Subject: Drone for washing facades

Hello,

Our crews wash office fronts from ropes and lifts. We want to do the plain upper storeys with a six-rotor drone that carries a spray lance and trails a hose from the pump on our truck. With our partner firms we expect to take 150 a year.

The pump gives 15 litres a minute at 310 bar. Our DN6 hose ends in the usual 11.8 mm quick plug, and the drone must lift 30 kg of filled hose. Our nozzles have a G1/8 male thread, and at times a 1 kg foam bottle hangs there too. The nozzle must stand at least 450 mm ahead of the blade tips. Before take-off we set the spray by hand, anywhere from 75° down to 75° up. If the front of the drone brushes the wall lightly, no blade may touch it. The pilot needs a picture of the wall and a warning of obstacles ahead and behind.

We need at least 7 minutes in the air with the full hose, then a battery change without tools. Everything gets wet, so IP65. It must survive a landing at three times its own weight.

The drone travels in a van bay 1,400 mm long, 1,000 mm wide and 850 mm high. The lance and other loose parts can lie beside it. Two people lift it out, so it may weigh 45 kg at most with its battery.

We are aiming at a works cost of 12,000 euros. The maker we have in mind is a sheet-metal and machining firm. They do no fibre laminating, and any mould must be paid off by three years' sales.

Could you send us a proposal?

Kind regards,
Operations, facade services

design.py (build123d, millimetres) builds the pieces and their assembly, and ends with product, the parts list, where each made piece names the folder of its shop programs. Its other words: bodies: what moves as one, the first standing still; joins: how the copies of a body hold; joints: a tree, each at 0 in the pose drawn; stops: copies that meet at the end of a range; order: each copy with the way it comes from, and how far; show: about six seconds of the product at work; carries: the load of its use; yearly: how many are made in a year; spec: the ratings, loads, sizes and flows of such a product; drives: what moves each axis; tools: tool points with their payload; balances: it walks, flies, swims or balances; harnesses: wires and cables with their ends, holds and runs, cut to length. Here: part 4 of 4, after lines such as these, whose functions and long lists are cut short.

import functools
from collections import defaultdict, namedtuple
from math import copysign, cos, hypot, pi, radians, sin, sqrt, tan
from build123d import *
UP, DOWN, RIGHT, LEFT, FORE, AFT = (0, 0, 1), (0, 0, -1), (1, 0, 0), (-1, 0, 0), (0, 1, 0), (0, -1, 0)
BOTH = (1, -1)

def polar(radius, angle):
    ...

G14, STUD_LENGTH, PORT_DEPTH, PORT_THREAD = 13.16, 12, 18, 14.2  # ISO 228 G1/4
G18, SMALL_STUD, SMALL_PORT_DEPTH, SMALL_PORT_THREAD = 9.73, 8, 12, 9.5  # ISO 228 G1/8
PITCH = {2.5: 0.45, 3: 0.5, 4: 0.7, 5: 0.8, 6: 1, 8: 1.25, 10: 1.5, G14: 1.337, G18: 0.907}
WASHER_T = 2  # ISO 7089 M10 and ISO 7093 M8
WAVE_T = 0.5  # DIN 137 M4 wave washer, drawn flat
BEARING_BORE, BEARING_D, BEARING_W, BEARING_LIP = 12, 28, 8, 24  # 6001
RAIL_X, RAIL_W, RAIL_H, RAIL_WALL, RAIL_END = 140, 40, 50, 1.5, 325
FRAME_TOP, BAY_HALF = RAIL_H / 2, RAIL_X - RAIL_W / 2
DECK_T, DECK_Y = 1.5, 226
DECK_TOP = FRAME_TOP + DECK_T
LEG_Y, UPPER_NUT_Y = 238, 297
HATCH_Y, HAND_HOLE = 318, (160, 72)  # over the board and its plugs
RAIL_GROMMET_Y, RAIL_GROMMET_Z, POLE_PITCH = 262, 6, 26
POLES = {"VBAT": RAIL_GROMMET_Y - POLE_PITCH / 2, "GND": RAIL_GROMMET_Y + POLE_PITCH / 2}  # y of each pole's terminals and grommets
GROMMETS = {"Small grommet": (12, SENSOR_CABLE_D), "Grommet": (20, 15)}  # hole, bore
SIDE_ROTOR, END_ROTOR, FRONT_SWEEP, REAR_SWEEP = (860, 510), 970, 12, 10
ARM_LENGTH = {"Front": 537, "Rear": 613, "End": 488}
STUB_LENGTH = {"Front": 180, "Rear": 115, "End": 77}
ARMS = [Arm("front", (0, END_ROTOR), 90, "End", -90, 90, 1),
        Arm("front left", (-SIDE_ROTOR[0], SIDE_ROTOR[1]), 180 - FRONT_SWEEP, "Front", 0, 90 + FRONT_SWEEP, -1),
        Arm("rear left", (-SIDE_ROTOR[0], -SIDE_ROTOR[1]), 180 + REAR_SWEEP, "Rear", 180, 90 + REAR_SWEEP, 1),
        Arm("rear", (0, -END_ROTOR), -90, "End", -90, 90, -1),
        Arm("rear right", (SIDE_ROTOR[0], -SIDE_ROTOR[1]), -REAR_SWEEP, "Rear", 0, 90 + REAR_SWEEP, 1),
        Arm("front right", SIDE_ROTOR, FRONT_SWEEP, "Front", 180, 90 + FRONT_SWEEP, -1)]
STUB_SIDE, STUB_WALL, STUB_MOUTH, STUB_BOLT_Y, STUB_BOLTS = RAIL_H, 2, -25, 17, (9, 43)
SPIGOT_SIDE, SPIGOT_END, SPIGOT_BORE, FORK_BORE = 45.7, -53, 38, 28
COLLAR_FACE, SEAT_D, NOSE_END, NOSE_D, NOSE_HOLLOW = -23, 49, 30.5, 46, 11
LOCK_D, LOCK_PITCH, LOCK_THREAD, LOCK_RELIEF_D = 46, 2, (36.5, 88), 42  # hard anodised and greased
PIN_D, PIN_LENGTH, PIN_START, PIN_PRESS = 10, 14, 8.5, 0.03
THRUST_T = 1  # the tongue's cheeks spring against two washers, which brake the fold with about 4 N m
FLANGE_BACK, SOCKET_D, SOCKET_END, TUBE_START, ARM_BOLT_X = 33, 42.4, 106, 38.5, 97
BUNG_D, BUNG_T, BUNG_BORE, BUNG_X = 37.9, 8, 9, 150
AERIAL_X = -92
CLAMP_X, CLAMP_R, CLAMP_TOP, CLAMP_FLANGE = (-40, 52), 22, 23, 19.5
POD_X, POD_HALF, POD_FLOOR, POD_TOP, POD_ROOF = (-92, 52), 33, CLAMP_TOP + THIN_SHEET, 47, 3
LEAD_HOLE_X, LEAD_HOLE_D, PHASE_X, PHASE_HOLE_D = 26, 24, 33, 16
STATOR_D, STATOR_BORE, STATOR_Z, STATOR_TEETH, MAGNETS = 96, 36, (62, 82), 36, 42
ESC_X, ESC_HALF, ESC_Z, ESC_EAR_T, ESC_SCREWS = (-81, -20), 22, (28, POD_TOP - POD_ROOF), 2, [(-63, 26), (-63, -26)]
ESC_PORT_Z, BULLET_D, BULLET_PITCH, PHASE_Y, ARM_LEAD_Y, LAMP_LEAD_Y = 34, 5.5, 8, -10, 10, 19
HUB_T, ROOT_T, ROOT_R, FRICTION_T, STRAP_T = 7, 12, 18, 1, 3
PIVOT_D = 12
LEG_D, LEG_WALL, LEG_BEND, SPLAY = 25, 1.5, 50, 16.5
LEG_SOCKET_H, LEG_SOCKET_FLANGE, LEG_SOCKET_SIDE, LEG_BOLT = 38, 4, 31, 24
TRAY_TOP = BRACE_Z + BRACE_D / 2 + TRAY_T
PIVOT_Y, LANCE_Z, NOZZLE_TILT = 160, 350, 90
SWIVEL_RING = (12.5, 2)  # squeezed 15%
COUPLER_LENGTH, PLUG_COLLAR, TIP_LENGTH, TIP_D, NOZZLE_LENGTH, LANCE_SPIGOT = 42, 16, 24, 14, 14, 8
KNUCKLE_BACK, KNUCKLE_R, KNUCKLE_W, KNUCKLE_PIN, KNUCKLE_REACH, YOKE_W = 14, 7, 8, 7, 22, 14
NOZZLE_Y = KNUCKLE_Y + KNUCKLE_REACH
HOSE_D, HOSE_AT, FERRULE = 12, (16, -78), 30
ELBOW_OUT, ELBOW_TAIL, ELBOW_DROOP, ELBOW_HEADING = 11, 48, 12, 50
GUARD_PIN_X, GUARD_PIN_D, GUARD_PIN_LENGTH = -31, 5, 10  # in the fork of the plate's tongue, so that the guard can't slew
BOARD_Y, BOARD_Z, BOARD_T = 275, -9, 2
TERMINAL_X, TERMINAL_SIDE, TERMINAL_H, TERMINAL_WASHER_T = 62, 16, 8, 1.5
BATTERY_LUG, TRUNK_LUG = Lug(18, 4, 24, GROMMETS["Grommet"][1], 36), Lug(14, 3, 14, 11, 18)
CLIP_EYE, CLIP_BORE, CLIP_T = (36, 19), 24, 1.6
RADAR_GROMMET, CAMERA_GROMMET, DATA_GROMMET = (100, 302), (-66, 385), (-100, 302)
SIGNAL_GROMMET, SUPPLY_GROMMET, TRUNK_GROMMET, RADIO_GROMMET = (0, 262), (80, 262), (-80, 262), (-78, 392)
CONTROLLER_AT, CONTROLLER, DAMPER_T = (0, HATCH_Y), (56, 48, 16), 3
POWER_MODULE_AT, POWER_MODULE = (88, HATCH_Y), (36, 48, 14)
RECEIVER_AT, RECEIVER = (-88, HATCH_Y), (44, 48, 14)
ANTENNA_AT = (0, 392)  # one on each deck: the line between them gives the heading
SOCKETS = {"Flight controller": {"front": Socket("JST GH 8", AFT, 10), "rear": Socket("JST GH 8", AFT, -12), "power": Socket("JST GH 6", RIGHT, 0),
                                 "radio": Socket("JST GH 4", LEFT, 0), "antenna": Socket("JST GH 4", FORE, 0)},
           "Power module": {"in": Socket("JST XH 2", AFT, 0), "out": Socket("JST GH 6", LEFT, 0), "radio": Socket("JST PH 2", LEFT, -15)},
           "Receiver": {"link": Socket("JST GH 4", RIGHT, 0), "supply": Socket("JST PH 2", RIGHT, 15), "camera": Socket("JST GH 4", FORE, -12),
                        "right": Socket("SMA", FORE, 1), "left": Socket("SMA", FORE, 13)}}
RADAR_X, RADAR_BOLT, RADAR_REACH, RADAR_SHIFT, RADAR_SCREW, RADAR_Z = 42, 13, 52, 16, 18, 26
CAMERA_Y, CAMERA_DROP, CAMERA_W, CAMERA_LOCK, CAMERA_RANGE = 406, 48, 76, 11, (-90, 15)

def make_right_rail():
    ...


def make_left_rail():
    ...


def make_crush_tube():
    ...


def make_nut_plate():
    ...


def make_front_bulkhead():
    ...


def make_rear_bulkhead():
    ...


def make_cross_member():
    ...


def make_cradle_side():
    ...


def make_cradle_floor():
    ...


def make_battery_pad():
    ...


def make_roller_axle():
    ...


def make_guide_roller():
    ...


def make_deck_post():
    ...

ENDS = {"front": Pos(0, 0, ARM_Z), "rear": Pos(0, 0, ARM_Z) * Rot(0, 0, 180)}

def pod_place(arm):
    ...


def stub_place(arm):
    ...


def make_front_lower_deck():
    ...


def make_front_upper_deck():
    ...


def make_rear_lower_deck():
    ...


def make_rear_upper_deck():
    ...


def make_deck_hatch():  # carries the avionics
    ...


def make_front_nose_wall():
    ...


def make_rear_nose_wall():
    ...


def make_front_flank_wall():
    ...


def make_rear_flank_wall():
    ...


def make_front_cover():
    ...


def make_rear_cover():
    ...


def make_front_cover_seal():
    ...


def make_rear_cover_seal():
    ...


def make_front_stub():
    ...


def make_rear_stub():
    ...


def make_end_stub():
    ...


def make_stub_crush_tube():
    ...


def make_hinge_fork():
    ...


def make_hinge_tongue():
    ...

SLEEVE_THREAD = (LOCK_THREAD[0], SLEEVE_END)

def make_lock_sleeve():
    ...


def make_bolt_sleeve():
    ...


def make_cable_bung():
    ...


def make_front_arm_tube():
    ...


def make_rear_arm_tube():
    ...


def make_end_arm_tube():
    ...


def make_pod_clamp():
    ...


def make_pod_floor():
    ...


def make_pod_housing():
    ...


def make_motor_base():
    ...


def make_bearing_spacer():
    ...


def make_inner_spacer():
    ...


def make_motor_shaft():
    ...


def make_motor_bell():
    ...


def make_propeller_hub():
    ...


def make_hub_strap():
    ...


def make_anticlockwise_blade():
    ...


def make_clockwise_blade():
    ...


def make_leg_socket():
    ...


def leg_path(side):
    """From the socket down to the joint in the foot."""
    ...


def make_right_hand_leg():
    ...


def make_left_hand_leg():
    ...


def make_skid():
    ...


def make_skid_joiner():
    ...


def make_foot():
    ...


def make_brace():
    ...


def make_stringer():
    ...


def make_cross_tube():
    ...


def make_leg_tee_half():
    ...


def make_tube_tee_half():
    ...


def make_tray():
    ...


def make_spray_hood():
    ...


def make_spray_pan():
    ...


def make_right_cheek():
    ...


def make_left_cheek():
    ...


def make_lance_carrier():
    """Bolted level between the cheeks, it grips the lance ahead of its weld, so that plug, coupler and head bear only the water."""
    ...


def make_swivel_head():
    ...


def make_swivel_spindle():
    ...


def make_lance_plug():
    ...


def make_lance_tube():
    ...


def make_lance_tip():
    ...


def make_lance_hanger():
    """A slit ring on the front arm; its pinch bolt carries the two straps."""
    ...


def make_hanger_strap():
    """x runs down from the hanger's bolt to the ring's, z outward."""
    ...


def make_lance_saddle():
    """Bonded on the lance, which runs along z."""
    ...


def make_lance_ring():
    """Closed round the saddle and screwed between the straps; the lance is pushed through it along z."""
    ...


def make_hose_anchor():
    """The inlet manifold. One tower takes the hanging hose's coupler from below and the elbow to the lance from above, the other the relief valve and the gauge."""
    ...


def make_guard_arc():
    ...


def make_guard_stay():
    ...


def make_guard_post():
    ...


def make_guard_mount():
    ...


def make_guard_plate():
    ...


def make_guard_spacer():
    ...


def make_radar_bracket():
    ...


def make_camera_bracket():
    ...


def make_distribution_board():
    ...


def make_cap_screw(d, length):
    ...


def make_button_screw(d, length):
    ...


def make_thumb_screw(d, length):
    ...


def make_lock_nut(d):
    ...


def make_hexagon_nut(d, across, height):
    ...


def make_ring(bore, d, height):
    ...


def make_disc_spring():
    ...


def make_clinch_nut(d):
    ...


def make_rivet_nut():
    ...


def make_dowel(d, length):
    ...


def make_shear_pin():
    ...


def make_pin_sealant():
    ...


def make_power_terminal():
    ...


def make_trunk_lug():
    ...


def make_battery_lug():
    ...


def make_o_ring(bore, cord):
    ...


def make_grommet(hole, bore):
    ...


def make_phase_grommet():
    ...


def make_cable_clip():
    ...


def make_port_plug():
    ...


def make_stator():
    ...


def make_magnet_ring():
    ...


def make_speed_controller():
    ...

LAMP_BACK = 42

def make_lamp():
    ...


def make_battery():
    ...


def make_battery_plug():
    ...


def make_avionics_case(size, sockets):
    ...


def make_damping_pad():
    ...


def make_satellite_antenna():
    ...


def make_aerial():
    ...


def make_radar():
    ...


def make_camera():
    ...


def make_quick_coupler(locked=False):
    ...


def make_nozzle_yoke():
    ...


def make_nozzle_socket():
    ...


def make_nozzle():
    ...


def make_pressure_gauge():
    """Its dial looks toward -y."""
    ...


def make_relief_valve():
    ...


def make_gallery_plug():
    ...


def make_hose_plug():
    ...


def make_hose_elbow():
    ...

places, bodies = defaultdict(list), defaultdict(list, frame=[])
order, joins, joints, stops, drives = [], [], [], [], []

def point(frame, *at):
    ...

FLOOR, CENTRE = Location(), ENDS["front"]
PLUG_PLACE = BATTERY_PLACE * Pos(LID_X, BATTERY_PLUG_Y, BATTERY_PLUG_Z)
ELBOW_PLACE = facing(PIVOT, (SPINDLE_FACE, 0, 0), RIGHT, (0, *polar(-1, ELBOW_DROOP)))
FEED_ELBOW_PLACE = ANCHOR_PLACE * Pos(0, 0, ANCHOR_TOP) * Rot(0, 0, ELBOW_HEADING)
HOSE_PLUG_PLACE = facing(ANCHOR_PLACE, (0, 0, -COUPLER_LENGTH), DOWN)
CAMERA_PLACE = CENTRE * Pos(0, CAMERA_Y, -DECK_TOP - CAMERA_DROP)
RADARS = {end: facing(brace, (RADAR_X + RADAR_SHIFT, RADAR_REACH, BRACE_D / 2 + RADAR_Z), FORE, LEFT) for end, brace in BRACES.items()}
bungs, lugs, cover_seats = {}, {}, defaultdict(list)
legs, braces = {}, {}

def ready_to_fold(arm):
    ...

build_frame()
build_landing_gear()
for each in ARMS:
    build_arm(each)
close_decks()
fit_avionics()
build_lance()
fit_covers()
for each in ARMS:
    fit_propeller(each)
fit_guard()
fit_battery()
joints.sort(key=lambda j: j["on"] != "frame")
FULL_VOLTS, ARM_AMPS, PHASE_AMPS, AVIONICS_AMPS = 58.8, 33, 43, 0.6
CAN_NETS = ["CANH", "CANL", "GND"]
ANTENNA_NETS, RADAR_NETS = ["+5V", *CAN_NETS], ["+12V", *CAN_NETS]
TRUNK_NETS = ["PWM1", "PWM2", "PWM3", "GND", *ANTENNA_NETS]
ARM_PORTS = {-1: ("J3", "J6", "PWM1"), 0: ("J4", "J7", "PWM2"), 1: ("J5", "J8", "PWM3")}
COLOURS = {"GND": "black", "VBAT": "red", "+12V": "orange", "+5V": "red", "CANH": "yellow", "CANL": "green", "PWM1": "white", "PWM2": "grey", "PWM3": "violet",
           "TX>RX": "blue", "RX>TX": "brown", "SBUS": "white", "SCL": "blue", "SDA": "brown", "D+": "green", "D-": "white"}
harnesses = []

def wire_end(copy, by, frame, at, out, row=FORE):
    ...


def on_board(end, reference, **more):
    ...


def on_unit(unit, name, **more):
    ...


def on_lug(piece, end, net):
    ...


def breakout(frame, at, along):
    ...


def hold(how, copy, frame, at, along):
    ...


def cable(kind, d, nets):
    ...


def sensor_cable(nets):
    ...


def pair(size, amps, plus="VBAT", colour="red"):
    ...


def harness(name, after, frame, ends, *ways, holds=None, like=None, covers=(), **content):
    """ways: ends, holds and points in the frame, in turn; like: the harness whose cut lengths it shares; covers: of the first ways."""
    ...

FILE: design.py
def wire_arm(number, arm):
    pod, hinge, end, controller = pod_place(arm), stub_place(arm), arm.name.split()[0], f"Speed controller-{number}"
    harness(f"{arm.name} phase leads", controller, pod,
            {"a": wire_end(controller, "bullet", pod, (ESC_X[1], PHASE_Y, ESC_PORT_Z), RIGHT) | {"pitch": BULLET_PITCH, "amps": 120, "mm2": 6},
             "b": wire_end(f"Stator-{number}", "lead", pod, (PHASE_X, 0, STATOR_Z[0]), DOWN)}, ["a", (PHASE_X, 0, POD_TOP), "b"],
            like="phase leads", wires=[[phase, f"a.{k}", f"b.{4 - k}", f"AWG10 silicone {colour}", PHASE_AMPS] for k, phase, colour in zip((1, 2, 3), "UVW", ("blue", "yellow", "orange"))])
    harness(f"{arm.name} lamp lead", f"Lamp-{number}", pod,
            {"a": wire_end(controller, "lead", pod, (ESC_X[1], LAMP_LEAD_Y, ESC_PORT_Z), RIGHT, UP), "b": wire_end(f"Lamp-{number}", "JST GH 2", pod, (LAMP_BACK, 0, 0), LEFT)},
            ["a", (LEAD_HOLE_X - 8, LAMP_LEAD_Y, ESC_PORT_Z), (LEAD_HOLE_X + 6, 7, CLAMP_TOP), "b"], like="lamp lead", wires=pair("AWG26", 0.2, "LAMP"))
    side = round((ENDS[end].inverse() * pod).position.X / SIDE_ROTOR[0])
    power, throttle, line = ARM_PORTS[side]
    length, mouth = ARM_LENGTH[arm.kind], STUB_MOUTH - STUB_LENGTH[arm.kind]
    harness(f"{arm.name} arm lead", f"@{arm.name} arm", hinge,
            {"pod": wire_end(controller, "lead", pod, (ESC_X[1], ARM_LEAD_Y, ESC_PORT_Z), RIGHT), "power": on_board(end, power, fitted_in_place=True, keyed="by reach"), "throttle": on_board(end, throttle, keyed="by reach")},
            ["pod", (length + LEAD_HOLE_X - 4, 2, CLAMP_TOP), (length + 16, 0, 0), (length - 15, 0, -6), "tube"],
            ["tube", (ARM_BOLT_X, *polar(10, arm.roll + 90)), (NOSE_END + 3, 0, 0), "fork"], ["fork", "mouth", "power"], ["mouth", "throttle"],
            holds={"tube": hold("by", bungs[arm.name][0], hinge, (BUNG_X - BUNG_T / 2, 0, 0), LEFT), "fork": hold("by", bungs[arm.name][1], hinge, (SPIGOT_END + BUNG_T / 2, 0, 0), LEFT),
                   "mouth": breakout(hinge, (mouth, 0, 0), LEFT)},
            like=f"{arm.kind} arm lead", covers=["braid", "braid", "twisted"],
            wires=[["VBAT", "pod.2", "power.2", "AWG10 silicone red", ARM_AMPS], ["GND", "pod.3", "power.1", "AWG10 silicone black", ARM_AMPS],
                   [line, "pod.1", "throttle.1", "AWG26 white", 0.02], ["GND", "pod.4", "throttle.2", "AWG26 black", 0.02]])


def through_rail(side, y, x, *inward):
    """From the rear grommet to the front one, at x in the rail; inward: further points toward its middle."""
    half = [(side * (BAY_HALF - 10), y, RAIL_GROMMET_Z), (side * (BAY_HALF + 3), y - 2, RAIL_GROMMET_Z), (side * x, y - 30, 1), (side * x, DECK_Y - 30, 0), *inward]
    return [(x, -y, z) for x, y, z in half] + half[::-1]


def wire_power():
    eye = (RAIL_X + LEG_SOCKET_SIDE / 2 + CLIP_EYE[1], CLIP_EYE[0] - LEG_Y, -DECK_TOP - LEG_BOLT)
    data_x, data_y = (-v for v in DATA_GROMMET)
    harness("battery lead", "Battery plug-1", CENTRE,
            {"plug": wire_end("Battery-1", "SB175 2", PLUG_PLACE, (11, 0, 26), UP) | {"drawn": "Battery plug-1", "amps": 300},
             **{net: on_lug("Battery lug", "rear", net) | {"after": "@rear board", "fitted_in_place": True, "mm2": 50} for net in POLES},
             "a": wire_end("Battery plug-1", "lead", PLUG_PLACE, (22, 12, 18), RIGHT), "b": on_board("rear", "J13", after="@rear board", fitted_in_place=True)},
            ["plug", (140, -195, 140), (184, -202, 80), "clip", (170, -198, -130), (125, -208, -170), (92, -250, -152), "poles"], *(["poles", net] for net in POLES),
            ["a", (150, -176, 70), (172, -184, 10), "clip"], ["poles", (data_x, data_y, -45), (data_x, data_y, -15), (78, -291, 18), (42, -274, 20), (16, -250, 18), "b"],
            holds={"clip": hold("by", "Cable clip-1", CENTRE, eye, DOWN), "poles": breakout(CENTRE, (TERMINAL_X + BATTERY_LUG.reach, -RAIL_GROMMET_Y, -100), UP)}, covers=["braid"],
            wires=[[net, f"plug.{pin}", f"{net}.1", "50 mm2 silicone black", 6 * ARM_AMPS + AVIONICS_AMPS] for pin, net in enumerate(POLES, 1)], cables=[sensor_cable(CAN_NETS)])
    for (net, y), x in zip(POLES.items(), (RAIL_X - 1, RAIL_X + 9)):
        harness(f"{net} trunk", lugs["Trunk lug", "rear", net][0], CENTRE, {"a": on_lug("Trunk lug", "rear", net), "b": on_lug("Trunk lug", "front", net)}, ["a", *through_rail(1, y, x, (x - 4, 80, 0)), "b"],
                wires=[[net, "a.1", "b.1", f"AWG4 silicone {COLOURS[net]}", 3 * ARM_AMPS + AVIONICS_AMPS]])


def wire_frame():
    closed = "Satellite antenna-2"
    signals = [cable("8x0.08 screened twisted-pair cable", 3.8, TRUNK_NETS)]
    harness("front signal trunk", closed, CENTRE, {"a": on_board("front", "J9", after="@front board"), "b": on_unit("Flight controller", "front", keyed="white sleeve")},
            ["a", (2, SIGNAL_GROMMET[1], FRAME_TOP), "b"], cables=signals)
    harness("rear signal trunk", closed, CENTRE, {"a": on_board("rear", "J9"), "b": on_unit("Flight controller", "rear", keyed="blue sleeve")},
            ["a", (-25, -RAIL_GROMMET_Y, 23), (-70, -RAIL_GROMMET_Y, 14), *through_rail(-1, RAIL_GROMMET_Y, RAIL_X + 6), (*TRUNK_GROMMET, FRAME_TOP), (-50, 258, 48), (-18, 268, 42), "b"], cables=signals)
    harness("avionics supply", closed, CENTRE, {"a": on_board("front", "J11", after="@front board"), "b": on_unit("Power module", "in")},
            ["a", (55, SUPPLY_GROMMET[1], 16), (SUPPLY_GROMMET[0], SUPPLY_GROMMET[1] + 4, FRAME_TOP), "b"], wires=pair("AWG22", AVIONICS_AMPS, "AUX"))
    for name, a, b, nets, over in (("controller supply", ("Power module", "out"), ("Flight controller", "power"), ["+5V", "+5V", "SCL", "SDA", "GND", "GND"], []),  # Pixhawk power socket
                                   ("radio supply", ("Power module", "radio"), ("Receiver", "supply"), ["+12V", "GND"], [(x, HATCH_Y + 15, 50) for x in (28, -28)]),
                                   ("radio link", ("Flight controller", "radio"), ("Receiver", "link"), ["TX>RX", "RX>TX", "SBUS", "GND"], [])):
        harness(name, closed, CENTRE, {"a": on_unit(*a, keyed="label"), "b": on_unit(*b, keyed="label")}, ["a", *over, "b"],
                wires=[[net, f"a.{pin}", f"b.{pin}", f"AWG26 {COLOURS[net]}", 0.8 if net[0] in "+G" else 0.02] for pin, net in enumerate(nets, 1)])
    leads = {end: wire_end(f"Satellite antenna-{number}", "lead", frame * Pos(*ANTENNA_AT, DECK_TOP), (0, -25, 11), AFT, RIGHT) for number, (end, frame) in enumerate(ENDS.items(), 1)}
    harness("front antenna cable", closed, CENTRE, {"a": leads["front"], "b": on_unit("Flight controller", "antenna")}, ["a", "b"], cables=[sensor_cable(ANTENNA_NETS)])
    harness("rear antenna cable", closed, ENDS["rear"], {"a": leads["rear"], "b": on_board("rear", "J12", after="@rear board")},
            ["a", (-6, HATCH_Y, 26), (-9, 275, 19), (-7, 256, 19), "b"], cables=[sensor_cable(ANTENNA_NETS)])
    for number, (name, arm) in enumerate((("left", ARMS[1]), ("right", ARMS[5])), 1):
        hinge = CENTRE.inverse() * stub_place(arm)
        across = [(60, 368, 16), (-40, 370, 16)] * (name == "right")
        x, y = RADIO_GROMMET[0] + (3 if name == "right" else -3), RADIO_GROMMET[1] - 2
        harness(f"{name} aerial cable", closed, CENTRE, {"a": wire_end(f"Aerial-{number}", "lead", stub_place(arm), (AERIAL_X, 0, 8 - STUB_SIDE / 2), UP), "b": on_unit("Receiver", name, keyed="either port")},
                ["a", *(point(hinge, at, 0, 14) for at in (AERIAL_X - 30, STUB_MOUTH - STUB_LENGTH["Front"] - 8)), *across, (x, y, FRAME_TOP), (x - 8, y - 16, 42), "b"],
                cables=[{"kind": "1.13 mm coax", "d": 1.13, "from": "a", "to": "b"}])
    lead = Vector(0, -1, -1).normalized()
    harness("camera cable", "Camera-1", CENTRE, {"a": wire_end("Camera-1", "lead", CAMERA_PLACE, lead * 8 + (-15, -10, -8), lead, RIGHT), "b": on_unit("Receiver", "camera", fitted_in_place=True)},
            ["a", (-40, 365, -85), (CAMERA_GROMMET[0], CAMERA_GROMMET[1] - 4, -50), (*CAMERA_GROMMET, -FRAME_TOP), (RADIO_GROMMET[0] + 2, RADIO_GROMMET[1] + 2, FRAME_TOP), (-76, 375, 44), "b"],
            cables=[sensor_cable(["+12V", "D+", "D-", "GND"])])
    knee, toe = (Vector(RAIL_X, LEG_Y, -DECK_TOP) + corner for corner in leg_path(1)[1:3])
    beside = Vector(toe - knee).cross(Vector(LEFT)).normalized() * (LEG_D / 2 + 2)
    for number, (end, frame) in enumerate(ENDS.items(), 1):
        harness(f"{end} radar cable", f"Radar-{number}", frame, {"a": wire_end(f"Radar-{number}", "lead", RADARS[end], (-32, 0, 10), LEFT), "b": on_board(end, "J10", after=f"@{end} board", fitted_in_place=True)},
                ["a", "low", "high", (*RADAR_GROMMET, -45), (*RADAR_GROMMET, -15), (78, 291, 18), (42, 274, 20), (22, 252, 20), "b"], like="radar cable",
                holds={name: hold("tie", legs[end, 1], frame, knee + (toe - knee) * share + beside, knee - toe) for name, share in (("low", 0.24), ("high", 0.06))},
                cables=[sensor_cable(RADAR_NETS)])
    hose = [{"kind": "black braided pressure hose 12x6, 400 bar", "d": HOSE_D, "from": "a", "to": "b"}]
    tails = [wire_end(f"Hose elbow-{k}", "fitting", place, (ELBOW_TAIL, 0, ELBOW_OUT), RIGHT) for k, place in enumerate((FEED_ELBOW_PLACE, ELBOW_PLACE), 1)]
    harness("lance hose", "Hose plug-1", FLOOR, dict(zip("ab", tails)), ["a", "b"], cables=hose)
    harness("supply hose", "Hose plug-1", FLOOR, {"a": wire_end("Hose plug-1", "fitting", HOSE_PLUG_PLACE, (0, 0, FERRULE), UP), "b": {"by": "open", "at": [*HOSE_AT, 10], "out": list(UP)}},
            ["a", "b"], cables=hose)  # goes on to the valve and pump on the ground


for count, each in enumerate(ARMS, 1):
    wire_arm(count, each)
wire_power()
wire_frame()

if __name__ == "__main__":
    right_rail = make_right_rail()
    left_rail = make_left_rail()
    crush_tube = make_crush_tube()
    nut_plate = make_nut_plate()
    front_bulkhead = make_front_bulkhead()
    rear_bulkhead = make_rear_bulkhead()
    cross_member = make_cross_member()
    cradle_side = make_cradle_side()
    cradle_floor = make_cradle_floor()
    battery_pad = make_battery_pad()
    roller_axle = make_roller_axle()
    guide_roller = make_guide_roller()
    deck_post = make_deck_post()
    front_lower_deck = make_front_lower_deck()
    front_upper_deck = make_front_upper_deck()
    rear_lower_deck = make_rear_lower_deck()
    rear_upper_deck = make_rear_upper_deck()
    deck_hatch = make_deck_hatch()
    front_nose_wall = make_front_nose_wall()
    rear_nose_wall = make_rear_nose_wall()
    front_flank_wall = make_front_flank_wall()
    rear_flank_wall = make_rear_flank_wall()
    front_cover = make_front_cover()
    rear_cover = make_rear_cover()
    front_cover_seal = make_front_cover_seal()
    rear_cover_seal = make_rear_cover_seal()
    front_stub = make_front_stub()
    rear_stub = make_rear_stub()
    end_stub = make_end_stub()
    stub_crush_tube = make_stub_crush_tube()
    hinge_fork = make_hinge_fork()
    hinge_tongue = make_hinge_tongue()
    lock_sleeve = make_lock_sleeve()
    bolt_sleeve = make_bolt_sleeve()
    cable_bung = make_cable_bung()
    front_arm_tube = make_front_arm_tube()
    rear_arm_tube = make_rear_arm_tube()
    end_arm_tube = make_end_arm_tube()
    pod_clamp = make_pod_clamp()
    pod_floor = make_pod_floor()
    pod_housing = make_pod_housing()
    motor_base = make_motor_base()
    bearing_spacer = make_bearing_spacer()
    inner_spacer = make_inner_spacer()
    motor_shaft = make_motor_shaft()
    motor_bell = make_motor_bell()
    propeller_hub = make_propeller_hub()
    hub_strap = make_hub_strap()
    anticlockwise_blade = make_anticlockwise_blade()
    clockwise_blade = make_clockwise_blade()
    leg_socket = make_leg_socket()
    right_hand_leg = make_right_hand_leg()
    left_hand_leg = make_left_hand_leg()
    skid = make_skid()
    skid_joiner = make_skid_joiner()
    foot = make_foot()
    brace = make_brace()
    stringer = make_stringer()
    cross_tube = make_cross_tube()
    leg_tee_half = make_leg_tee_half()
    tube_tee_half = make_tube_tee_half()
    tray = make_tray()
    right_cheek = make_right_cheek()
    left_cheek = make_left_cheek()
    spray_hood = make_spray_hood()
    spray_pan = make_spray_pan()
    lance_carrier = make_lance_carrier()
    swivel_head = make_swivel_head()
    swivel_spindle = make_swivel_spindle()
    lance_plug = make_lance_plug()
    lance_tube = make_lance_tube()
    lance_tip = make_lance_tip()
    lance_hanger = make_lance_hanger()
    hanger_strap = make_hanger_strap()
    lance_saddle = make_lance_saddle()
    lance_ring = make_lance_ring()
    hose_anchor = make_hose_anchor()
    guard_arc = make_guard_arc()
    guard_stay = make_guard_stay()
    guard_post = make_guard_post()
    guard_plate = make_guard_plate()
    guard_mount = make_guard_mount()
    guard_spacer = make_guard_spacer()
    radar_bracket = make_radar_bracket()
    camera_bracket = make_camera_bracket()
    damping_pad = make_damping_pad()
    distribution_board = make_distribution_board()
    port_plug = make_port_plug()
    clinch_nut = make_clinch_nut(5)
    rivet_nut = make_rivet_nut()
    grommet = make_grommet(*GROMMETS["Grommet"])
    small_grommet = make_grommet(*GROMMETS["Small grommet"])
    standoff = make_hexagon_nut(3, 5.5, FRAME_TOP + BOARD_Z)
    power_terminal = make_power_terminal()
    trunk_lug = make_trunk_lug()
    battery_lug = make_battery_lug()
    terminal_washer = make_ring(6.4, 14, TERMINAL_WASHER_T)
    cable_clip = make_cable_clip()
    tee_screw = make_button_screw(4, 14)
    bearing_outer_ring = make_ring(17.7, BEARING_D, BEARING_W)
    bearing_inner_ring = make_ring(BEARING_BORE, 17.1, BEARING_W)
    stator = make_stator()
    magnet_ring = make_magnet_ring()
    shaft_retainer = make_ring(5.3, 15, 1.2)
    phase_grommet = make_phase_grommet()
    speed_controller = make_speed_controller()
    lamp = make_lamp()
    thrust_washer = make_ring(PIN_D + 0.1, 18, THRUST_T)
    hinge_pin = make_dowel(PIN_D, PIN_LENGTH)
    guard_pin = make_dowel(GUARD_PIN_D, GUARD_PIN_LENGTH)
    shear_pin = make_shear_pin()
    pin_sealant = make_pin_sealant()
    sleeve_brake_ring = make_o_ring(LOCK_RELIEF_D, 2.5)
    aerial_nut = make_hexagon_nut(8, 13, 4)
    aerial = make_aerial()
    flight_controller = make_avionics_case(CONTROLLER, SOCKETS["Flight controller"])
    power_module = make_avionics_case(POWER_MODULE, SOCKETS["Power module"])
    receiver = make_avionics_case(RECEIVER, SOCKETS["Receiver"])
    satellite_antenna = make_satellite_antenna()
    radar = make_radar()
    camera = make_camera()
    wave_washer_m4 = make_ring(4.3, 9, WAVE_T)
    o_ring = make_o_ring(*SWIVEL_RING)
    washer_m10 = make_ring(10.5, 20, WASHER_T)
    clamp_washer = make_ring(8.4, 24, WASHER_T)
    pressure_gauge = make_pressure_gauge()
    relief_valve = make_relief_valve()
    gallery_plug = make_gallery_plug()
    hose_elbow = make_hose_elbow()
    quick_coupler = make_quick_coupler()
    inlet_coupler = make_quick_coupler(locked=True)
    hose_plug = make_hose_plug()
    nozzle_yoke = make_nozzle_yoke()
    nozzle_socket = make_nozzle_socket()
    nozzle = make_nozzle()
    cover_washer = make_ring(4, 11, 3)
    friction_washer = make_ring(PIVOT_D + 0.3, 26, FRICTION_T)
    disc_spring = make_disc_spring()
    battery = make_battery()
    battery_plug = make_battery_plug()
    button_screw_m2_5x8 = make_button_screw(2.5, 8)
    button_screw_m2_5x12 = make_button_screw(2.5, 12)
    button_screw_m3x6 = make_button_screw(3, 6)
    button_screw_m3x8 = make_button_screw(3, 8)
    button_screw_m3x16 = make_button_screw(3, 16)
    button_screw_m4x8 = make_button_screw(4, 8)
    button_screw_m4x10 = make_button_screw(4, 10)
    button_screw_m4x12 = make_button_screw(4, 12)
    button_screw_m5x10 = make_button_screw(5, 10)
    button_screw_m5x40 = make_button_screw(5, 40)
    button_screw_m5x50 = make_button_screw(5, 50)
    cap_screw_m4x16 = make_cap_screw(4, 16)
    cap_screw_m4x20 = make_cap_screw(4, 20)
    cap_screw_m4x30 = make_cap_screw(4, 30)
    cap_screw_m4x50 = make_cap_screw(4, 50)
    cap_screw_m4x60 = make_cap_screw(4, 60)
    cap_screw_m4x75 = make_cap_screw(4, 75)
    cap_screw_m5x25 = make_cap_screw(5, 25)
    cap_screw_m6x12 = make_cap_screw(6, 12)
    cap_screw_m6x16 = make_cap_screw(6, 16)
    cap_screw_m8x55 = make_cap_screw(8, 55)
    lock_nut_m3 = make_lock_nut(3)
    lock_nut_m4 = make_lock_nut(4)
    lock_nut_m5 = make_lock_nut(5)
    lock_nut_m8 = make_lock_nut(8)
    lock_nut_m10 = make_lock_nut(10)
    thumb_screw_m5x12 = make_thumb_screw(5, 12)
    assembly = Compound(children=[
        *[place * right_rail for place in places["Right rail"]],  # Right rail
        *[place * left_rail for place in places["Left rail"]],  # Left rail
        *[place * crush_tube for place in places["Crush tube"]],  # Crush tube
        *[place * nut_plate for place in places["Nut plate"]],  # Nut plate
        *[place * front_bulkhead for place in places["Front bulkhead"]],  # Front bulkhead
        *[place * rear_bulkhead for place in places["Rear bulkhead"]],  # Rear bulkhead
        *[place * cross_member for place in places["Cross member"]],  # Cross member
        *[place * cradle_side for place in places["Cradle side"]],  # Cradle side
        *[place * cradle_floor for place in places["Cradle floor"]],  # Cradle floor
        *[place * battery_pad for place in places["Battery pad"]],  # Battery pad
        *[place * roller_axle for place in places["Roller axle"]],  # Roller axle
        *[place * guide_roller for place in places["Guide roller"]],  # Guide roller
        *[place * deck_post for place in places["Deck post"]],  # Deck post
        *[place * front_lower_deck for place in places["Front lower deck"]],  # Front lower deck
        *[place * front_upper_deck for place in places["Front upper deck"]],  # Front upper deck
        *[place * rear_lower_deck for place in places["Rear lower deck"]],  # Rear lower deck
        *[place * rear_upper_deck for place in places["Rear upper deck"]],  # Rear upper deck
        *[place * deck_hatch for place in places["Deck hatch"]],  # Deck hatch
        *[place * front_nose_wall for place in places["Front nose wall"]],  # Front nose wall
        *[place * rear_nose_wall for place in places["Rear nose wall"]],  # Rear nose wall
        *[place * front_flank_wall for place in places["Front flank wall"]],  # Front flank wall
        *[place * rear_flank_wall for place in places["Rear flank wall"]],  # Rear flank wall
        *[place * front_cover for place in places["Front cover"]],  # Front cover
        *[place * rear_cover for place in places["Rear cover"]],  # Rear cover
        *[place * front_cover_seal for place in places["Front cover seal"]],  # Front cover seal
        *[place * rear_cover_seal for place in places["Rear cover seal"]],  # Rear cover seal
        *[place * front_stub for place in places["Front stub"]],  # Front stub
        *[place * rear_stub for place in places["Rear stub"]],  # Rear stub
        *[place * end_stub for place in places["End stub"]],  # End stub
        *[place * stub_crush_tube for place in places["Stub crush tube"]],  # Stub crush tube
        *[place * hinge_fork for place in places["Hinge fork"]],  # Hinge fork
        *[place * hinge_tongue for place in places["Hinge tongue"]],  # Hinge tongue
        *[place * lock_sleeve for place in places["Lock sleeve"]],  # Lock sleeve
        *[place * bolt_sleeve for place in places["Bolt sleeve"]],  # Bolt sleeve
        *[place * cable_bung for place in places["Cable bung"]],  # Cable bung
        *[place * front_arm_tube for place in places["Front arm tube"]],  # Front arm tube
        *[place * rear_arm_tube for place in places["Rear arm tube"]],  # Rear arm tube
        *[place * end_arm_tube for place in places["End arm tube"]],  # End arm tube
        *[place * pod_clamp for place in places["Pod clamp"]],  # Pod clamp
        *[place * pod_floor for place in places["Pod floor"]],  # Pod floor
        *[place * pod_housing for place in places["Pod housing"]],  # Pod housing
        *[place * motor_base for place in places["Motor base"]],  # Motor base
        *[place * bearing_spacer for place in places["Bearing spacer"]],  # Bearing spacer
        *[place * inner_spacer for place in places["Inner spacer"]],  # Inner spacer
        *[place * motor_shaft for place in places["Motor shaft"]],  # Motor shaft
        *[place * motor_bell for place in places["Motor bell"]],  # Motor bell
        *[place * propeller_hub for place in places["Propeller hub"]],  # Propeller hub
        *[place * hub_strap for place in places["Hub strap"]],  # Hub strap
        *[place * anticlockwise_blade for place in places["Anticlockwise blade"]],  # Anticlockwise blade
        *[place * clockwise_blade for place in places["Clockwise blade"]],  # Clockwise blade
        *[place * leg_socket for place in places["Leg socket"]],  # Leg socket
        *[place * right_hand_leg for place in places["Right-hand leg"]],  # Right-hand leg
        *[place * left_hand_leg for place in places["Left-hand leg"]],  # Left-hand leg
        *[place * skid for place in places["Skid"]],  # Skid
        *[place * skid_joiner for place in places["Skid joiner"]],  # Skid joiner
        *[place * foot for place in places["Foot"]],  # Foot
        *[place * brace for place in places["Brace"]],  # Brace
        *[place * stringer for place in places["Stringer"]],  # Stringer
        *[place * cross_tube for place in places["Cross tube"]],  # Cross tube
        *[place * leg_tee_half for place in places["Leg tee half"]],  # Leg tee half
        *[place * tube_tee_half for place in places["Tube tee half"]],  # Tube tee half
        *[place * tray for place in places["Tray"]],  # Tray
        *[place * right_cheek for place in places["Right cheek"]],  # Right cheek
        *[place * left_cheek for place in places["Left cheek"]],  # Left cheek
        *[place * spray_hood for place in places["Spray hood"]],  # Spray hood
        *[place * spray_pan for place in places["Spray pan"]],  # Spray pan
        *[place * lance_carrier for place in places["Lance carrier"]],  # Lance carrier
        *[place * swivel_head for place in places["Swivel head"]],  # Swivel head
        *[place * swivel_spindle for place in places["Swivel spindle"]],  # Swivel spindle
        *[place * lance_plug for place in places["Lance plug"]],  # Lance plug
        *[place * lance_tube for place in places["Lance tube"]],  # Lance tube
        *[place * lance_tip for place in places["Lance tip"]],  # Lance tip
        *[place * lance_hanger for place in places["Lance hanger"]],  # Lance hanger
        *[place * hanger_strap for place in places["Hanger strap"]],  # Hanger strap
        *[place * lance_saddle for place in places["Lance saddle"]],  # Lance saddle
        *[place * lance_ring for place in places["Lance ring"]],  # Lance ring
        *[place * hose_anchor for place in places["Hose anchor"]],  # Hose anchor
        *[place * guard_arc for place in places["Guard arc"]],  # Guard arc
        *[place * guard_stay for place in places["Guard stay"]],  # Guard stay
        *[place * guard_post for place in places["Guard post"]],  # Guard post
        *[place * guard_plate for place in places["Guard plate"]],  # Guard plate
        *[place * guard_mount for place in places["Guard mount"]],  # Guard mount
        *[place * guard_spacer for place in places["Guard spacer"]],  # Guard spacer
        *[place * radar_bracket for place in places["Radar bracket"]],  # Radar bracket
        *[place * camera_bracket for place in places["Camera bracket"]],  # Camera bracket
        *[place * damping_pad for place in places["Damping pad"]],  # Damping pad
        *[place * distribution_board for place in places["Distribution board"]],  # Distribution board
        *[place * port_plug for place in places["Port plug"]],  # Port plug
        *[place * clinch_nut for place in places["Clinch nut"]],  # Clinch nut
        *[place * rivet_nut for place in places["Rivet nut"]],  # Rivet nut
        *[place * grommet for place in places["Grommet"]],  # Grommet
        *[place * small_grommet for place in places["Small grommet"]],  # Small grommet
        *[place * standoff for place in places["Standoff"]],  # Standoff
        *[place * power_terminal for place in places["Power terminal"]],  # Power terminal
        *[place * trunk_lug for place in places["Trunk lug"]],  # Trunk lug
        *[place * battery_lug for place in places["Battery lug"]],  # Battery lug
        *[place * terminal_washer for place in places["Terminal washer"]],  # Terminal washer
        *[place * cable_clip for place in places["Cable clip"]],  # Cable clip
        *[place * tee_screw for place in places["Tee screw"]],  # Tee screw
        *[place * bearing_outer_ring for place in places["Bearing outer ring"]],  # Bearing outer ring
        *[place * bearing_inner_ring for place in places["Bearing inner ring"]],  # Bearing inner ring
        *[place * stator for place in places["Stator"]],  # Stator
        *[place * magnet_ring for place in places["Magnet ring"]],  # Magnet ring
        *[place * shaft_retainer for place in places["Shaft retainer"]],  # Shaft retainer
        *[place * phase_grommet for place in places["Phase grommet"]],  # Phase grommet
        *[place * speed_controller for place in places["Speed controller"]],  # Speed controller
        *[place * lamp for place in places["Lamp"]],  # Lamp
        *[place * thrust_washer for place in places["Thrust washer"]],  # Thrust washer
        *[place * hinge_pin for place in places["Hinge pin"]],  # Hinge pin
        *[place * guard_pin for place in places["Guard pin"]],  # Guard pin
        *[place * shear_pin for place in places["Shear pin"]],  # Shear pin
        *[place * pin_sealant for place in places["Pin sealant"]],  # Pin sealant
        *[place * sleeve_brake_ring for place in places["Sleeve brake ring"]],  # Sleeve brake ring
        *[place * aerial_nut for place in places["Aerial nut"]],  # Aerial nut
        *[place * aerial for place in places["Aerial"]],  # Aerial
        *[place * flight_controller for place in places["Flight controller"]],  # Flight controller
        *[place * power_module for place in places["Power module"]],  # Power module
        *[place * receiver for place in places["Receiver"]],  # Receiver
        *[place * satellite_antenna for place in places["Satellite antenna"]],  # Satellite antenna
        *[place * radar for place in places["Radar"]],  # Radar
        *[place * camera for place in places["Camera"]],  # Camera
        *[place * wave_washer_m4 for place in places["Wave washer M4"]],  # Wave washer M4
        *[place * o_ring for place in places["O-ring"]],  # O-ring
        *[place * washer_m10 for place in places["Washer M10"]],  # Washer M10
        *[place * clamp_washer for place in places["Clamp washer"]],  # Clamp washer
        *[place * pressure_gauge for place in places["Pressure gauge"]],  # Pressure gauge
        *[place * relief_valve for place in places["Relief valve"]],  # Relief valve
        *[place * gallery_plug for place in places["Gallery plug"]],  # Gallery plug
        *[place * hose_elbow for place in places["Hose elbow"]],  # Hose elbow
        *[place * quick_coupler for place in places["Quick coupler"]],  # Quick coupler
        *[place * inlet_coupler for place in places["Inlet coupler"]],  # Inlet coupler
        *[place * hose_plug for place in places["Hose plug"]],  # Hose plug
        *[place * nozzle_yoke for place in places["Nozzle yoke"]],  # Nozzle yoke
        *[place * nozzle_socket for place in places["Nozzle socket"]],  # Nozzle socket
        *[place * nozzle for place in places["Nozzle"]],  # Nozzle
        *[place * cover_washer for place in places["Cover washer"]],  # Cover washer
        *[place * friction_washer for place in places["Friction washer"]],  # Friction washer
        *[place * disc_spring for place in places["Disc spring"]],  # Disc spring
        *[place * battery for place in places["Battery"]],  # Battery
        *[place * battery_plug for place in places["Battery plug"]],  # Battery plug
        *[place * button_screw_m2_5x8 for place in places["Button screw M2.5x8"]],  # Button screw M2.5x8
        *[place * button_screw_m2_5x12 for place in places["Button screw M2.5x12"]],  # Button screw M2.5x12
        *[place * button_screw_m3x6 for place in places["Button screw M3x6"]],  # Button screw M3x6
        *[place * button_screw_m3x8 for place in places["Button screw M3x8"]],  # Button screw M3x8
        *[place * button_screw_m3x16 for place in places["Button screw M3x16"]],  # Button screw M3x16
        *[place * button_screw_m4x8 for place in places["Button screw M4x8"]],  # Button screw M4x8
        *[place * button_screw_m4x10 for place in places["Button screw M4x10"]],  # Button screw M4x10
        *[place * button_screw_m4x12 for place in places["Button screw M4x12"]],  # Button screw M4x12
        *[place * button_screw_m5x10 for place in places["Button screw M5x10"]],  # Button screw M5x10
        *[place * button_screw_m5x40 for place in places["Button screw M5x40"]],  # Button screw M5x40
        *[place * button_screw_m5x50 for place in places["Button screw M5x50"]],  # Button screw M5x50
        *[place * cap_screw_m4x16 for place in places["Cap screw M4x16"]],  # Cap screw M4x16
        *[place * cap_screw_m4x20 for place in places["Cap screw M4x20"]],  # Cap screw M4x20
        *[place * cap_screw_m4x30 for place in places["Cap screw M4x30"]],  # Cap screw M4x30
        *[place * cap_screw_m4x50 for place in places["Cap screw M4x50"]],  # Cap screw M4x50
        *[place * cap_screw_m4x60 for place in places["Cap screw M4x60"]],  # Cap screw M4x60
        *[place * cap_screw_m4x75 for place in places["Cap screw M4x75"]],  # Cap screw M4x75
        *[place * cap_screw_m5x25 for place in places["Cap screw M5x25"]],  # Cap screw M5x25
        *[place * cap_screw_m6x12 for place in places["Cap screw M6x12"]],  # Cap screw M6x12
        *[place * cap_screw_m6x16 for place in places["Cap screw M6x16"]],  # Cap screw M6x16
        *[place * cap_screw_m8x55 for place in places["Cap screw M8x55"]],  # Cap screw M8x55

        *[place * lock_nut_m3 for place in places["Lock nut M3"]],  # Lock nut M3
        *[place * lock_nut_m4 for place in places["Lock nut M4"]],  # Lock nut M4
        *[place * lock_nut_m5 for place in places["Lock nut M5"]],  # Lock nut M5
        *[place * lock_nut_m8 for place in places["Lock nut M8"]],  # Lock nut M8
        *[place * lock_nut_m10 for place in places["Lock nut M10"]],  # Lock nut M10
        *[place * thumb_screw_m5x12 for place in places["Thumb screw M5x12"]],  # Thumb screw M5x12
    ])

AL5052, AL6061, AL6063, AL7075, STAINLESS = "aluminium 5052-H32", "aluminium 6061-T6", "aluminium 6063-T6", "aluminium 7075-T6", "stainless steel 304"
FREE_STAINLESS = "stainless steel 303"
CARBON = AL7075
BLADE_NYLON = "PA6-GF30"
BLACK, YELLOW = "black anodised", "#f5d90a plastic"
MOTOR = "frameless outrunner motor 9620, 36 slots, 42 magnets, 100 rpm/V, 52 V, 43 A a phase, 120 A peak"  # 0.117 N m an ampere
BARE_GRAMS = 23000
BATTERY_GRAMS = 11500  # estimated: 135 Wh/kg for a hard-cased pack of high-rate cells that fills 6.3 litres
NOZZLE_HOLDER = "pivoting nozzle holder, 180 degrees with its own detent brake, G1/8 male to female, 350 bar"


def made(folder, material, finish):
    return {"folder": folder, "material": material, "finish": finish}


def thread(male, d, start, end, pitch=None):
    return {"male": male, "d": d, "pitch": pitch or PITCH[d], "from": list(start), "to": list(end)}


def bought(name, material, finish, grams, *threads):
    return {"bought": name, "material": material, "finish": finish, "grams": grams, **({"threads": list(threads)} if threads else {})}


PIPE_STUD = thread(True, G14, (0, 0, 0), (0, 0, -STUD_LENGTH))  # set in anaerobic pipe sealant
SMALL_PIPE_STUD = thread(True, G18, (0, 0, 0), (0, 0, -SMALL_STUD))
pieces = {
    "Right rail": made("right_rail", AL6063, BLACK),
    "Left rail": made("left_rail", AL6063, BLACK),
    "Crush tube": made("crush_tube", AL6061, "aluminium"),
    "Nut plate": made("nut_plate", AL6061, "aluminium"),
    "Front bulkhead": made("front_bulkhead", AL5052, BLACK),
    "Rear bulkhead": made("rear_bulkhead", AL5052, BLACK),
    "Cross member": made("cross_member", AL5052, BLACK),
    "Cradle side": made("cradle_side", AL5052, BLACK),
    "Cradle floor": made("cradle_floor", AL5052, BLACK),
    "Battery pad": made("battery_pad", "rubber EPDM", "black rubber"),
    "Roller axle": made("roller_axle", AL6061, "aluminium"),
    "Guide roller": made("guide_roller", "acetal (POM)", "#b08d4a plastic"),
    "Deck post": made("deck_post", AL6061, BLACK),
    "Front lower deck": made("front_lower_deck", CARBON, BLACK),
    "Front upper deck": made("front_upper_deck", CARBON, BLACK),
    "Rear lower deck": made("rear_lower_deck", CARBON, BLACK),
    "Rear upper deck": made("rear_upper_deck", CARBON, BLACK),
    "Deck hatch": made("deck_hatch", CARBON, BLACK),
    "Front cover": made("front_cover", "ASA", YELLOW),
    "Rear cover": made("rear_cover", "ASA", YELLOW),
    "Front cover seal": made("front_cover_seal", "foam", "black foam"),
    "Rear cover seal": made("rear_cover_seal", "foam", "black foam"),
    "Front nose wall": made("front_nose_wall", "ASA", "black plastic"),
    "Rear nose wall": made("rear_nose_wall", "ASA", "black plastic"),
    "Front flank wall": made("front_flank_wall", "ASA", "black plastic"),
    "Rear flank wall": made("rear_flank_wall", "ASA", "black plastic"),
    "Front stub": made("front_stub", AL6061, BLACK),
    "Rear stub": made("rear_stub", AL6061, BLACK),
    "End stub": made("end_stub", AL6061, BLACK),
    "Stub crush tube": made("stub_crush_tube", AL6061, "aluminium"),
    "Hinge fork": made("hinge_fork", AL7075, BLACK),
    "Hinge tongue": made("hinge_tongue", AL7075, BLACK),
    "Lock sleeve": made("lock_sleeve", AL6061, BLACK),
    "Bolt sleeve": made("bolt_sleeve", STAINLESS, "stainless steel"),
    "Cable bung": made("cable_bung", "foam", "black foam"),
    "Front arm tube": made("front_arm_tube", CARBON, BLACK),
    "Rear arm tube": made("rear_arm_tube", CARBON, BLACK),
    "End arm tube": made("end_arm_tube", CARBON, BLACK),
    "Pod clamp": made("pod_clamp", AL6063, BLACK),
    "Pod floor": made("pod_floor", AL5052, BLACK),
    "Pod housing": made("pod_housing", AL6061, BLACK),
    "Motor base": made("motor_base", AL6061, BLACK),
    "Bearing spacer": made("bearing_spacer", AL6061, "aluminium"),
    "Inner spacer": made("inner_spacer", AL6061, "aluminium"),
    "Motor shaft": made("motor_shaft", "stainless steel 420", "stainless steel"),
    "Motor bell": made("motor_bell", AL6061, BLACK),
    "Propeller hub": made("propeller_hub", AL7075, BLACK),
    "Hub strap": made("hub_strap", AL7075, BLACK),
    "Anticlockwise blade": made("anticlockwise_blade", BLADE_NYLON, "#55585c plastic"),
    "Clockwise blade": made("clockwise_blade", BLADE_NYLON, "#55585c plastic"),
    "Leg socket": made("leg_socket", AL6061, BLACK),
    "Right-hand leg": made("right_hand_leg", AL6061, BLACK),
    "Left-hand leg": made("left_hand_leg", AL6061, BLACK),
    "Skid": made("skid", AL6061, BLACK),
    "Skid joiner": made("skid_joiner", AL6061, "aluminium"),
    "Foot": made("foot", "rubber EPDM", "black rubber"),
    "Brace": made("brace", AL6061, BLACK),
    "Stringer": made("stringer", CARBON, BLACK),
    "Cross tube": made("cross_tube", AL6061, BLACK),
    "Leg tee half": made("leg_tee_half", "PA6-GF30", "black plastic"),
    "Tube tee half": made("tube_tee_half", "PA6-GF30", "black plastic"),
    "Tray": made("tray", AL6061, BLACK),
    "Right cheek": made("right_cheek", AL5052, BLACK),
    "Left cheek": made("left_cheek", AL5052, BLACK),
    "Lance carrier": made("lance_carrier", AL6061, BLACK),
    "Swivel head": made("swivel_head", FREE_STAINLESS, "stainless steel"),
    "Swivel spindle": made("swivel_spindle", FREE_STAINLESS, "stainless steel"),
    "Lance plug": made("lance_plug", STAINLESS, "stainless steel"),
    "Lance tube": made("lance_tube", "stainless spring steel 301", "stainless steel"),  # drawn half-hard: yield 760 MPa; a square jet asks 470 at the hanger
    "Lance tip": made("lance_tip", STAINLESS, "stainless steel"),
    "Lance hanger": made("lance_hanger", AL6061, BLACK),
    "Hose anchor": made("hose_anchor", AL6061, BLACK),
    "Guard arc": made("guard_arc", CARBON, BLACK),
    "Guard stay": made("guard_stay", CARBON, BLACK),
    "Guard post": made("guard_post", CARBON, BLACK),
    "Guard plate": made("guard_plate", CARBON, BLACK),
    "Guard mount": made("guard_mount", AL6061, BLACK),
    "Guard spacer": made("guard_spacer", AL6061, BLACK),
    "Radar bracket": made("radar_bracket", AL5052, BLACK),
    "Camera bracket": made("camera_bracket", AL5052, BLACK),
    "Damping pad": made("damping_pad", "foam", "grey foam"),
    "Distribution board": made("distribution_board", "FR4", "green"),
    "Spray hood": made("spray_hood", "ASA", "black plastic"),
    "Spray pan": made("spray_pan", "ASA", "black plastic"),
    "Hanger strap": made("hanger_strap", AL5052, BLACK),
    "Lance saddle": made("lance_saddle", "PA12", "black plastic"),
    "Lance ring": made("lance_ring", "PA12", "black plastic"),
    "Stator": bought(MOTOR, "steel", "copper", 500),
    "Magnet ring": bought(MOTOR, "steel", "black paint", 210),
    "Speed controller": bought("potted sensorless FOC speed controller, 14S, 120 A peak, with 5.5 mm bullet sockets and lamp output", "FR4", "dark grey plastic", 90),
    "Lamp": bought("green LED navigation lamp 12 V 2 W for 40 mm tube, IP67", "PC", "#2fe58a plastic", 24),
    "Bearing outer ring": {"bought": "BEARING 6001"},  # with two rubber seals
    "Bearing inner ring": {"bought": "BEARING 6001"},
    "Shaft retainer": bought("large washer ISO 7093 M5", STAINLESS, "stainless steel", 1.5),
    "Hinge pin": {"bought": f"ISO2338 {PIN_D}x{PIN_LENGTH}"},
    "Guard pin": {"bought": f"ISO2338 {GUARD_PIN_D}x{GUARD_PIN_LENGTH}", "material": STAINLESS},
    "Shear pin": bought("slotted spring pin ISO 13337 6 x 55", "stainless spring steel 301", "stainless steel", 5),
    "Pin sealant": bought("one-part polyurethane sealant, from the cartridge", "rubber", "black rubber", 0.2),
    "Thrust washer": bought("polyurethane friction washer 10 x 18 x 1, 90 Shore A", "TPU", "black rubber", 0.2),
    "Power terminal": bought("solder-in power terminal M6, 20 pins, 180 A", "brass C360", "tin", 15, thread(False, 6, (0, 0, 0), (0, 0, TERMINAL_H))),
    "Battery lug": bought("right-angle crimp lug 50 mm2, M6, with glued heat shrink", "copper", "tin", 32),
    "Trunk lug": bought("crimp lug 25 mm2, M6, with glued heat shrink", "copper", "tin", 12),
    "Terminal washer": bought("conical washer DIN 6796 M6", STAINLESS, "stainless steel", 1.4),
    "Friction washer": bought("nylon friction washer 12 x 26 x 1", "PA6", "black plastic", 0.5),
    "Cover washer": bought("self-adhesive EPDM washer 4 x 11 x 3", "rubber EPDM", "black rubber", 0.3),
    "Battery": bought("smart lithium polymer battery pack 14S 51.8 V 30 Ah 25C with protection board, isolated CAN, fuse, switch and thermistor", "PC", "#e6dfda plastic", BATTERY_GRAMS),
    "Battery plug": bought("angled anti-spark battery plug, 2 poles and CAN lead, 100 V 300 A, 600 A for 10 s", "PA6", "black plastic", 110),  # its poles wired as an SB175's
    "Flight controller": bought("flight controller 5 V 3 W with inertial sensors, barometer and CAN", AL6061, "dark grey paint", 70),
    "Power module": bought("potted power module, 14S in, 12 V 3 A and 5 V 3 A out, with I2C voltage monitor", AL6061, "dark grey paint", 45),
    "Receiver": bought("2.4 GHz control and video link 12 V 4 W", AL6061, "dark grey paint", 50),
    "Satellite antenna": bought("RTK GNSS receiver for moving-baseline heading, CAN, 5 V 1 W, on its foot", "ASA", "white plastic", 45),
    "Aerial": bought("2.4 GHz whip aerial with M8 stud and coax lead", "TPE", "black plastic", 14, thread(True, 8, (0, 0, 0), (0, 0, 8))),
    "Aerial nut": {"bought": "ISO4035 M8"},
    "Radar": bought("obstacle radar 30 m, CAN, 12 V 2.5 W, IP67", "PC", "dark grey plastic", 90, *(thread(False, 4, (s * RADAR_SCREW, 0, 0), (s * RADAR_SCREW, 0, 8)) for s in BOTH)),
    "Camera": bought("camera with two lamps 12 V 5 W, IP67", "PC", "black plastic", 75,
                     *(thread(False, d, (s * CAMERA_W / 2, y, 0), (s * (CAMERA_W / 2 - 8), y, 0)) for s in BOTH for y, d in ((0, 4), (-CAMERA_LOCK, 3)))),
    "Quick coupler": bought("ball-lock quick coupler 1/4 inch, G1/4 male, 350 bar", "brass C360", "brass", 60, PIPE_STUD),
    "Inlet coupler": bought("stainless ball-lock quick coupler 1/4 inch, G1/4 male, 400 bar", STAINLESS, "stainless steel", 60, PIPE_STUD),
    "Hose plug": bought("1/4 inch quick plug, crimped on DN6 hose, 400 bar", STAINLESS, "stainless steel", 35),
    "Nozzle yoke": bought(NOZZLE_HOLDER, STAINLESS, "stainless steel", 17, SMALL_PIPE_STUD),
    "Nozzle socket": bought(NOZZLE_HOLDER, "brass C360", "nickel", 19, thread(False, G18, (0, 0, KNUCKLE_REACH), (0, 0, KNUCKLE_REACH - SMALL_PORT_THREAD))),
    "Hose elbow": bought("swivel hose elbow G1/4 male to DN6, 400 bar", STAINLESS, "stainless steel", 70, PIPE_STUD),
    "Nozzle": bought("flat fan nozzle 25 degrees, size 04, G1/8 male", STAINLESS, "#a8402e plastic", 12, SMALL_PIPE_STUD),
    "Pressure gauge": bought("miniature pressure gauge 28 mm, 400 bar, G1/4 male", STAINLESS, "stainless steel", 45, PIPE_STUD),
    "Relief valve": bought("relief valve, opens at 340 bar, G1/4 male", STAINLESS, "stainless steel", 60, PIPE_STUD),
    "Gallery plug": bought("hexagon plug DIN 910 G1/8", STAINLESS, "stainless steel", 10, SMALL_PIPE_STUD),
    "O-ring": {"bought": "ORING 12.5x2", "material": "rubber EPDM"},  # 90 Shore A
    "Sleeve brake ring": {"bought": "ORING 42x2.5", "material": "rubber EPDM"},
    "Washer M10": {"bought": "ISO7089 M10"},
    "Clamp washer": bought("large washer ISO 7093 M8", STAINLESS, "stainless steel", 6.2),
    "Wave washer M4": {"bought": "DIN137 M4", "material": "stainless spring steel 301"},
    "Disc spring": {**bought("disc spring DIN 2093 C25", "stainless spring steel 301", "stainless steel", 2), "flexible": True},
    "Phase grommet": bought(f"cable grommet for a {PHASE_HOLE_D} mm hole in 5.5 mm, bore 13", "silicone", "black rubber", 1),
    "Thumb screw M5x12": bought("knurled thumb screw DIN 464 M5x12 with locking patch", STAINLESS, "stainless steel", 16, thread(True, 5, (0, 0, 0), (0, 0, -12))),
    "Tee screw": bought("thread-forming screw for plastics 4 x 14", STAINLESS, "stainless steel", 1.4, thread(True, 4, (0, 0, 0), (0, 0, -14), -1.8)),
    "Cable clip": bought("rubber-lined P-clip DIN 3016, 24 mm", STAINLESS, "black rubber", 12),
    "Clinch nut": {"bought": "CLINCH M5"},
    "Rivet nut": bought("blind rivet nut M4", AL5052, "aluminium", 0.5, thread(False, 4, (0, 0, 0.5), (0, 0, -9))),
    "Standoff": bought("hexagon spacer M3 x 16, tapped through", AL6061, "aluminium", 0.9, thread(False, 3, (0, 0, 0), (0, 0, FRAME_TOP + BOARD_Z))),
    "Port plug": {**bought("spring-prong hole plug 12 mm, nickel plated clip", "spring steel", "chrome", 2), "flexible": True},
    **{name: bought(f"cable grommet for a {hole} mm hole, bore {bore}", "rubber EPDM", "black rubber", hole / 10) for name, (hole, bore) in GROMMETS.items()},
    **{name: {"bought": f"{standard} {name.split()[-1]}", "material": STAINLESS, "finish": "stainless steel"}
       for kind, standard in (("Button screw", "ISO7380"), ("Cap screw", "ISO4762"), ("Lock nut", "ISO10511")) for name in places if name.startswith(kind)},
}
pieces["Hinge tongue"]["threads"] = [thread(True, LOCK_D, (LOCK_THREAD[0], 0, 0), (LOCK_THREAD[1], 0, 0), LOCK_PITCH)]
pieces["Lock sleeve"]["threads"] = [thread(False, LOCK_D, (SLEEVE_THREAD[0], 0, 0), (SLEEVE_THREAD[1], 0, 0), LOCK_PITCH)]


def rotors(turns, arms=ARMS):
    return {f"{arm.name} rotor": 360 * turns * arm.spin for arm in arms}


product = {
    "name": "Six-rotor facade cleaning drone",
    "yearly": 150,
    "pieces": pieces,
    "bodies": dict(bodies),
    "joins": joins,
    "joints": joints,
    "stops": stops,
    "drives": drives,
    "tools": [{"on": "Hose anchor-1", "at": [*HOSE_AT, TRAY_TOP], "payload_kg": 30},  # the hanging hose
              {"on": "Nozzle-1", "at": [0, NOZZLE_Y + NOZZLE_LENGTH, LANCE_Z], "payload_kg": 1}],  # a foam bottle, with the lance in its hanger
    "balances": True,
    "order": order,
    "harnesses": harnesses,
    "carries": [{"on": ["Hose anchor-1"], "newtons": 295}],
    "show": [
        {"move": {"camera aim": -55}, "seconds": 0.5},
        {"move": {"camera aim": -15}, "seconds": 0.6},
        {"move": {"nozzle tilt": NOZZLE_TILT}, "seconds": 0.5},
        {"move": rotors(3) | rotors(3.5, [arm for arm in ARMS if arm.kind != "End"]), "light": True, "seconds": 1.5, "steady": True},
        {"move": {"nozzle tilt": -45, **{name: value for arm in ARMS[1:] for name, value in ready_to_fold(arm).items()}}, "seconds": 0.8},
        *({"move": {f"{arm.name} fold": arm.fold for arm in ARMS[1:] if arm.name.startswith(end)}, "seconds": 0.8} for end in ("rear", "front")),
    ],
    "spec": {
        "grams": BARE_GRAMS + BATTERY_GRAMS,
        "volts": 51.8,
        "watts": 8400,
        "ip": 65,  # gasketed covers, walled bays, lacquered boards and potted units
        "mates": [["Swivel spindle-1", "G1/4"], ["Lance tip-1", "G1/8"]],
        "flows": [{"of": "water", "bar": 310, "in": point(HOSE_PLUG_PLACE, 0, 0, FERRULE - 2), "out": point(FEED_ELBOW_PLACE, ELBOW_TAIL - 2, 0, ELBOW_OUT), "bore": 4},
                  {"of": "water", "bar": 310, "in": point(ELBOW_PLACE, ELBOW_TAIL - 2, 0, ELBOW_OUT), "out": [0, NOZZLE_Y + 2, LANCE_Z], "bore": 4}],
        "loads": [{"on": "Hose anchor-1", "newtons": 295, "way": list(DOWN)}, {"on": "Nozzle-1", "newtons": 62, "way": list(AFT)}, {"in": "Lance tube-1", "bar": 310},
                  {"on": "Nozzle-1", "newtons": 62, "way": list(UP)}, {"on": "Propeller hub-3", "newtons": 265, "way": list(UP)}],
    },
}
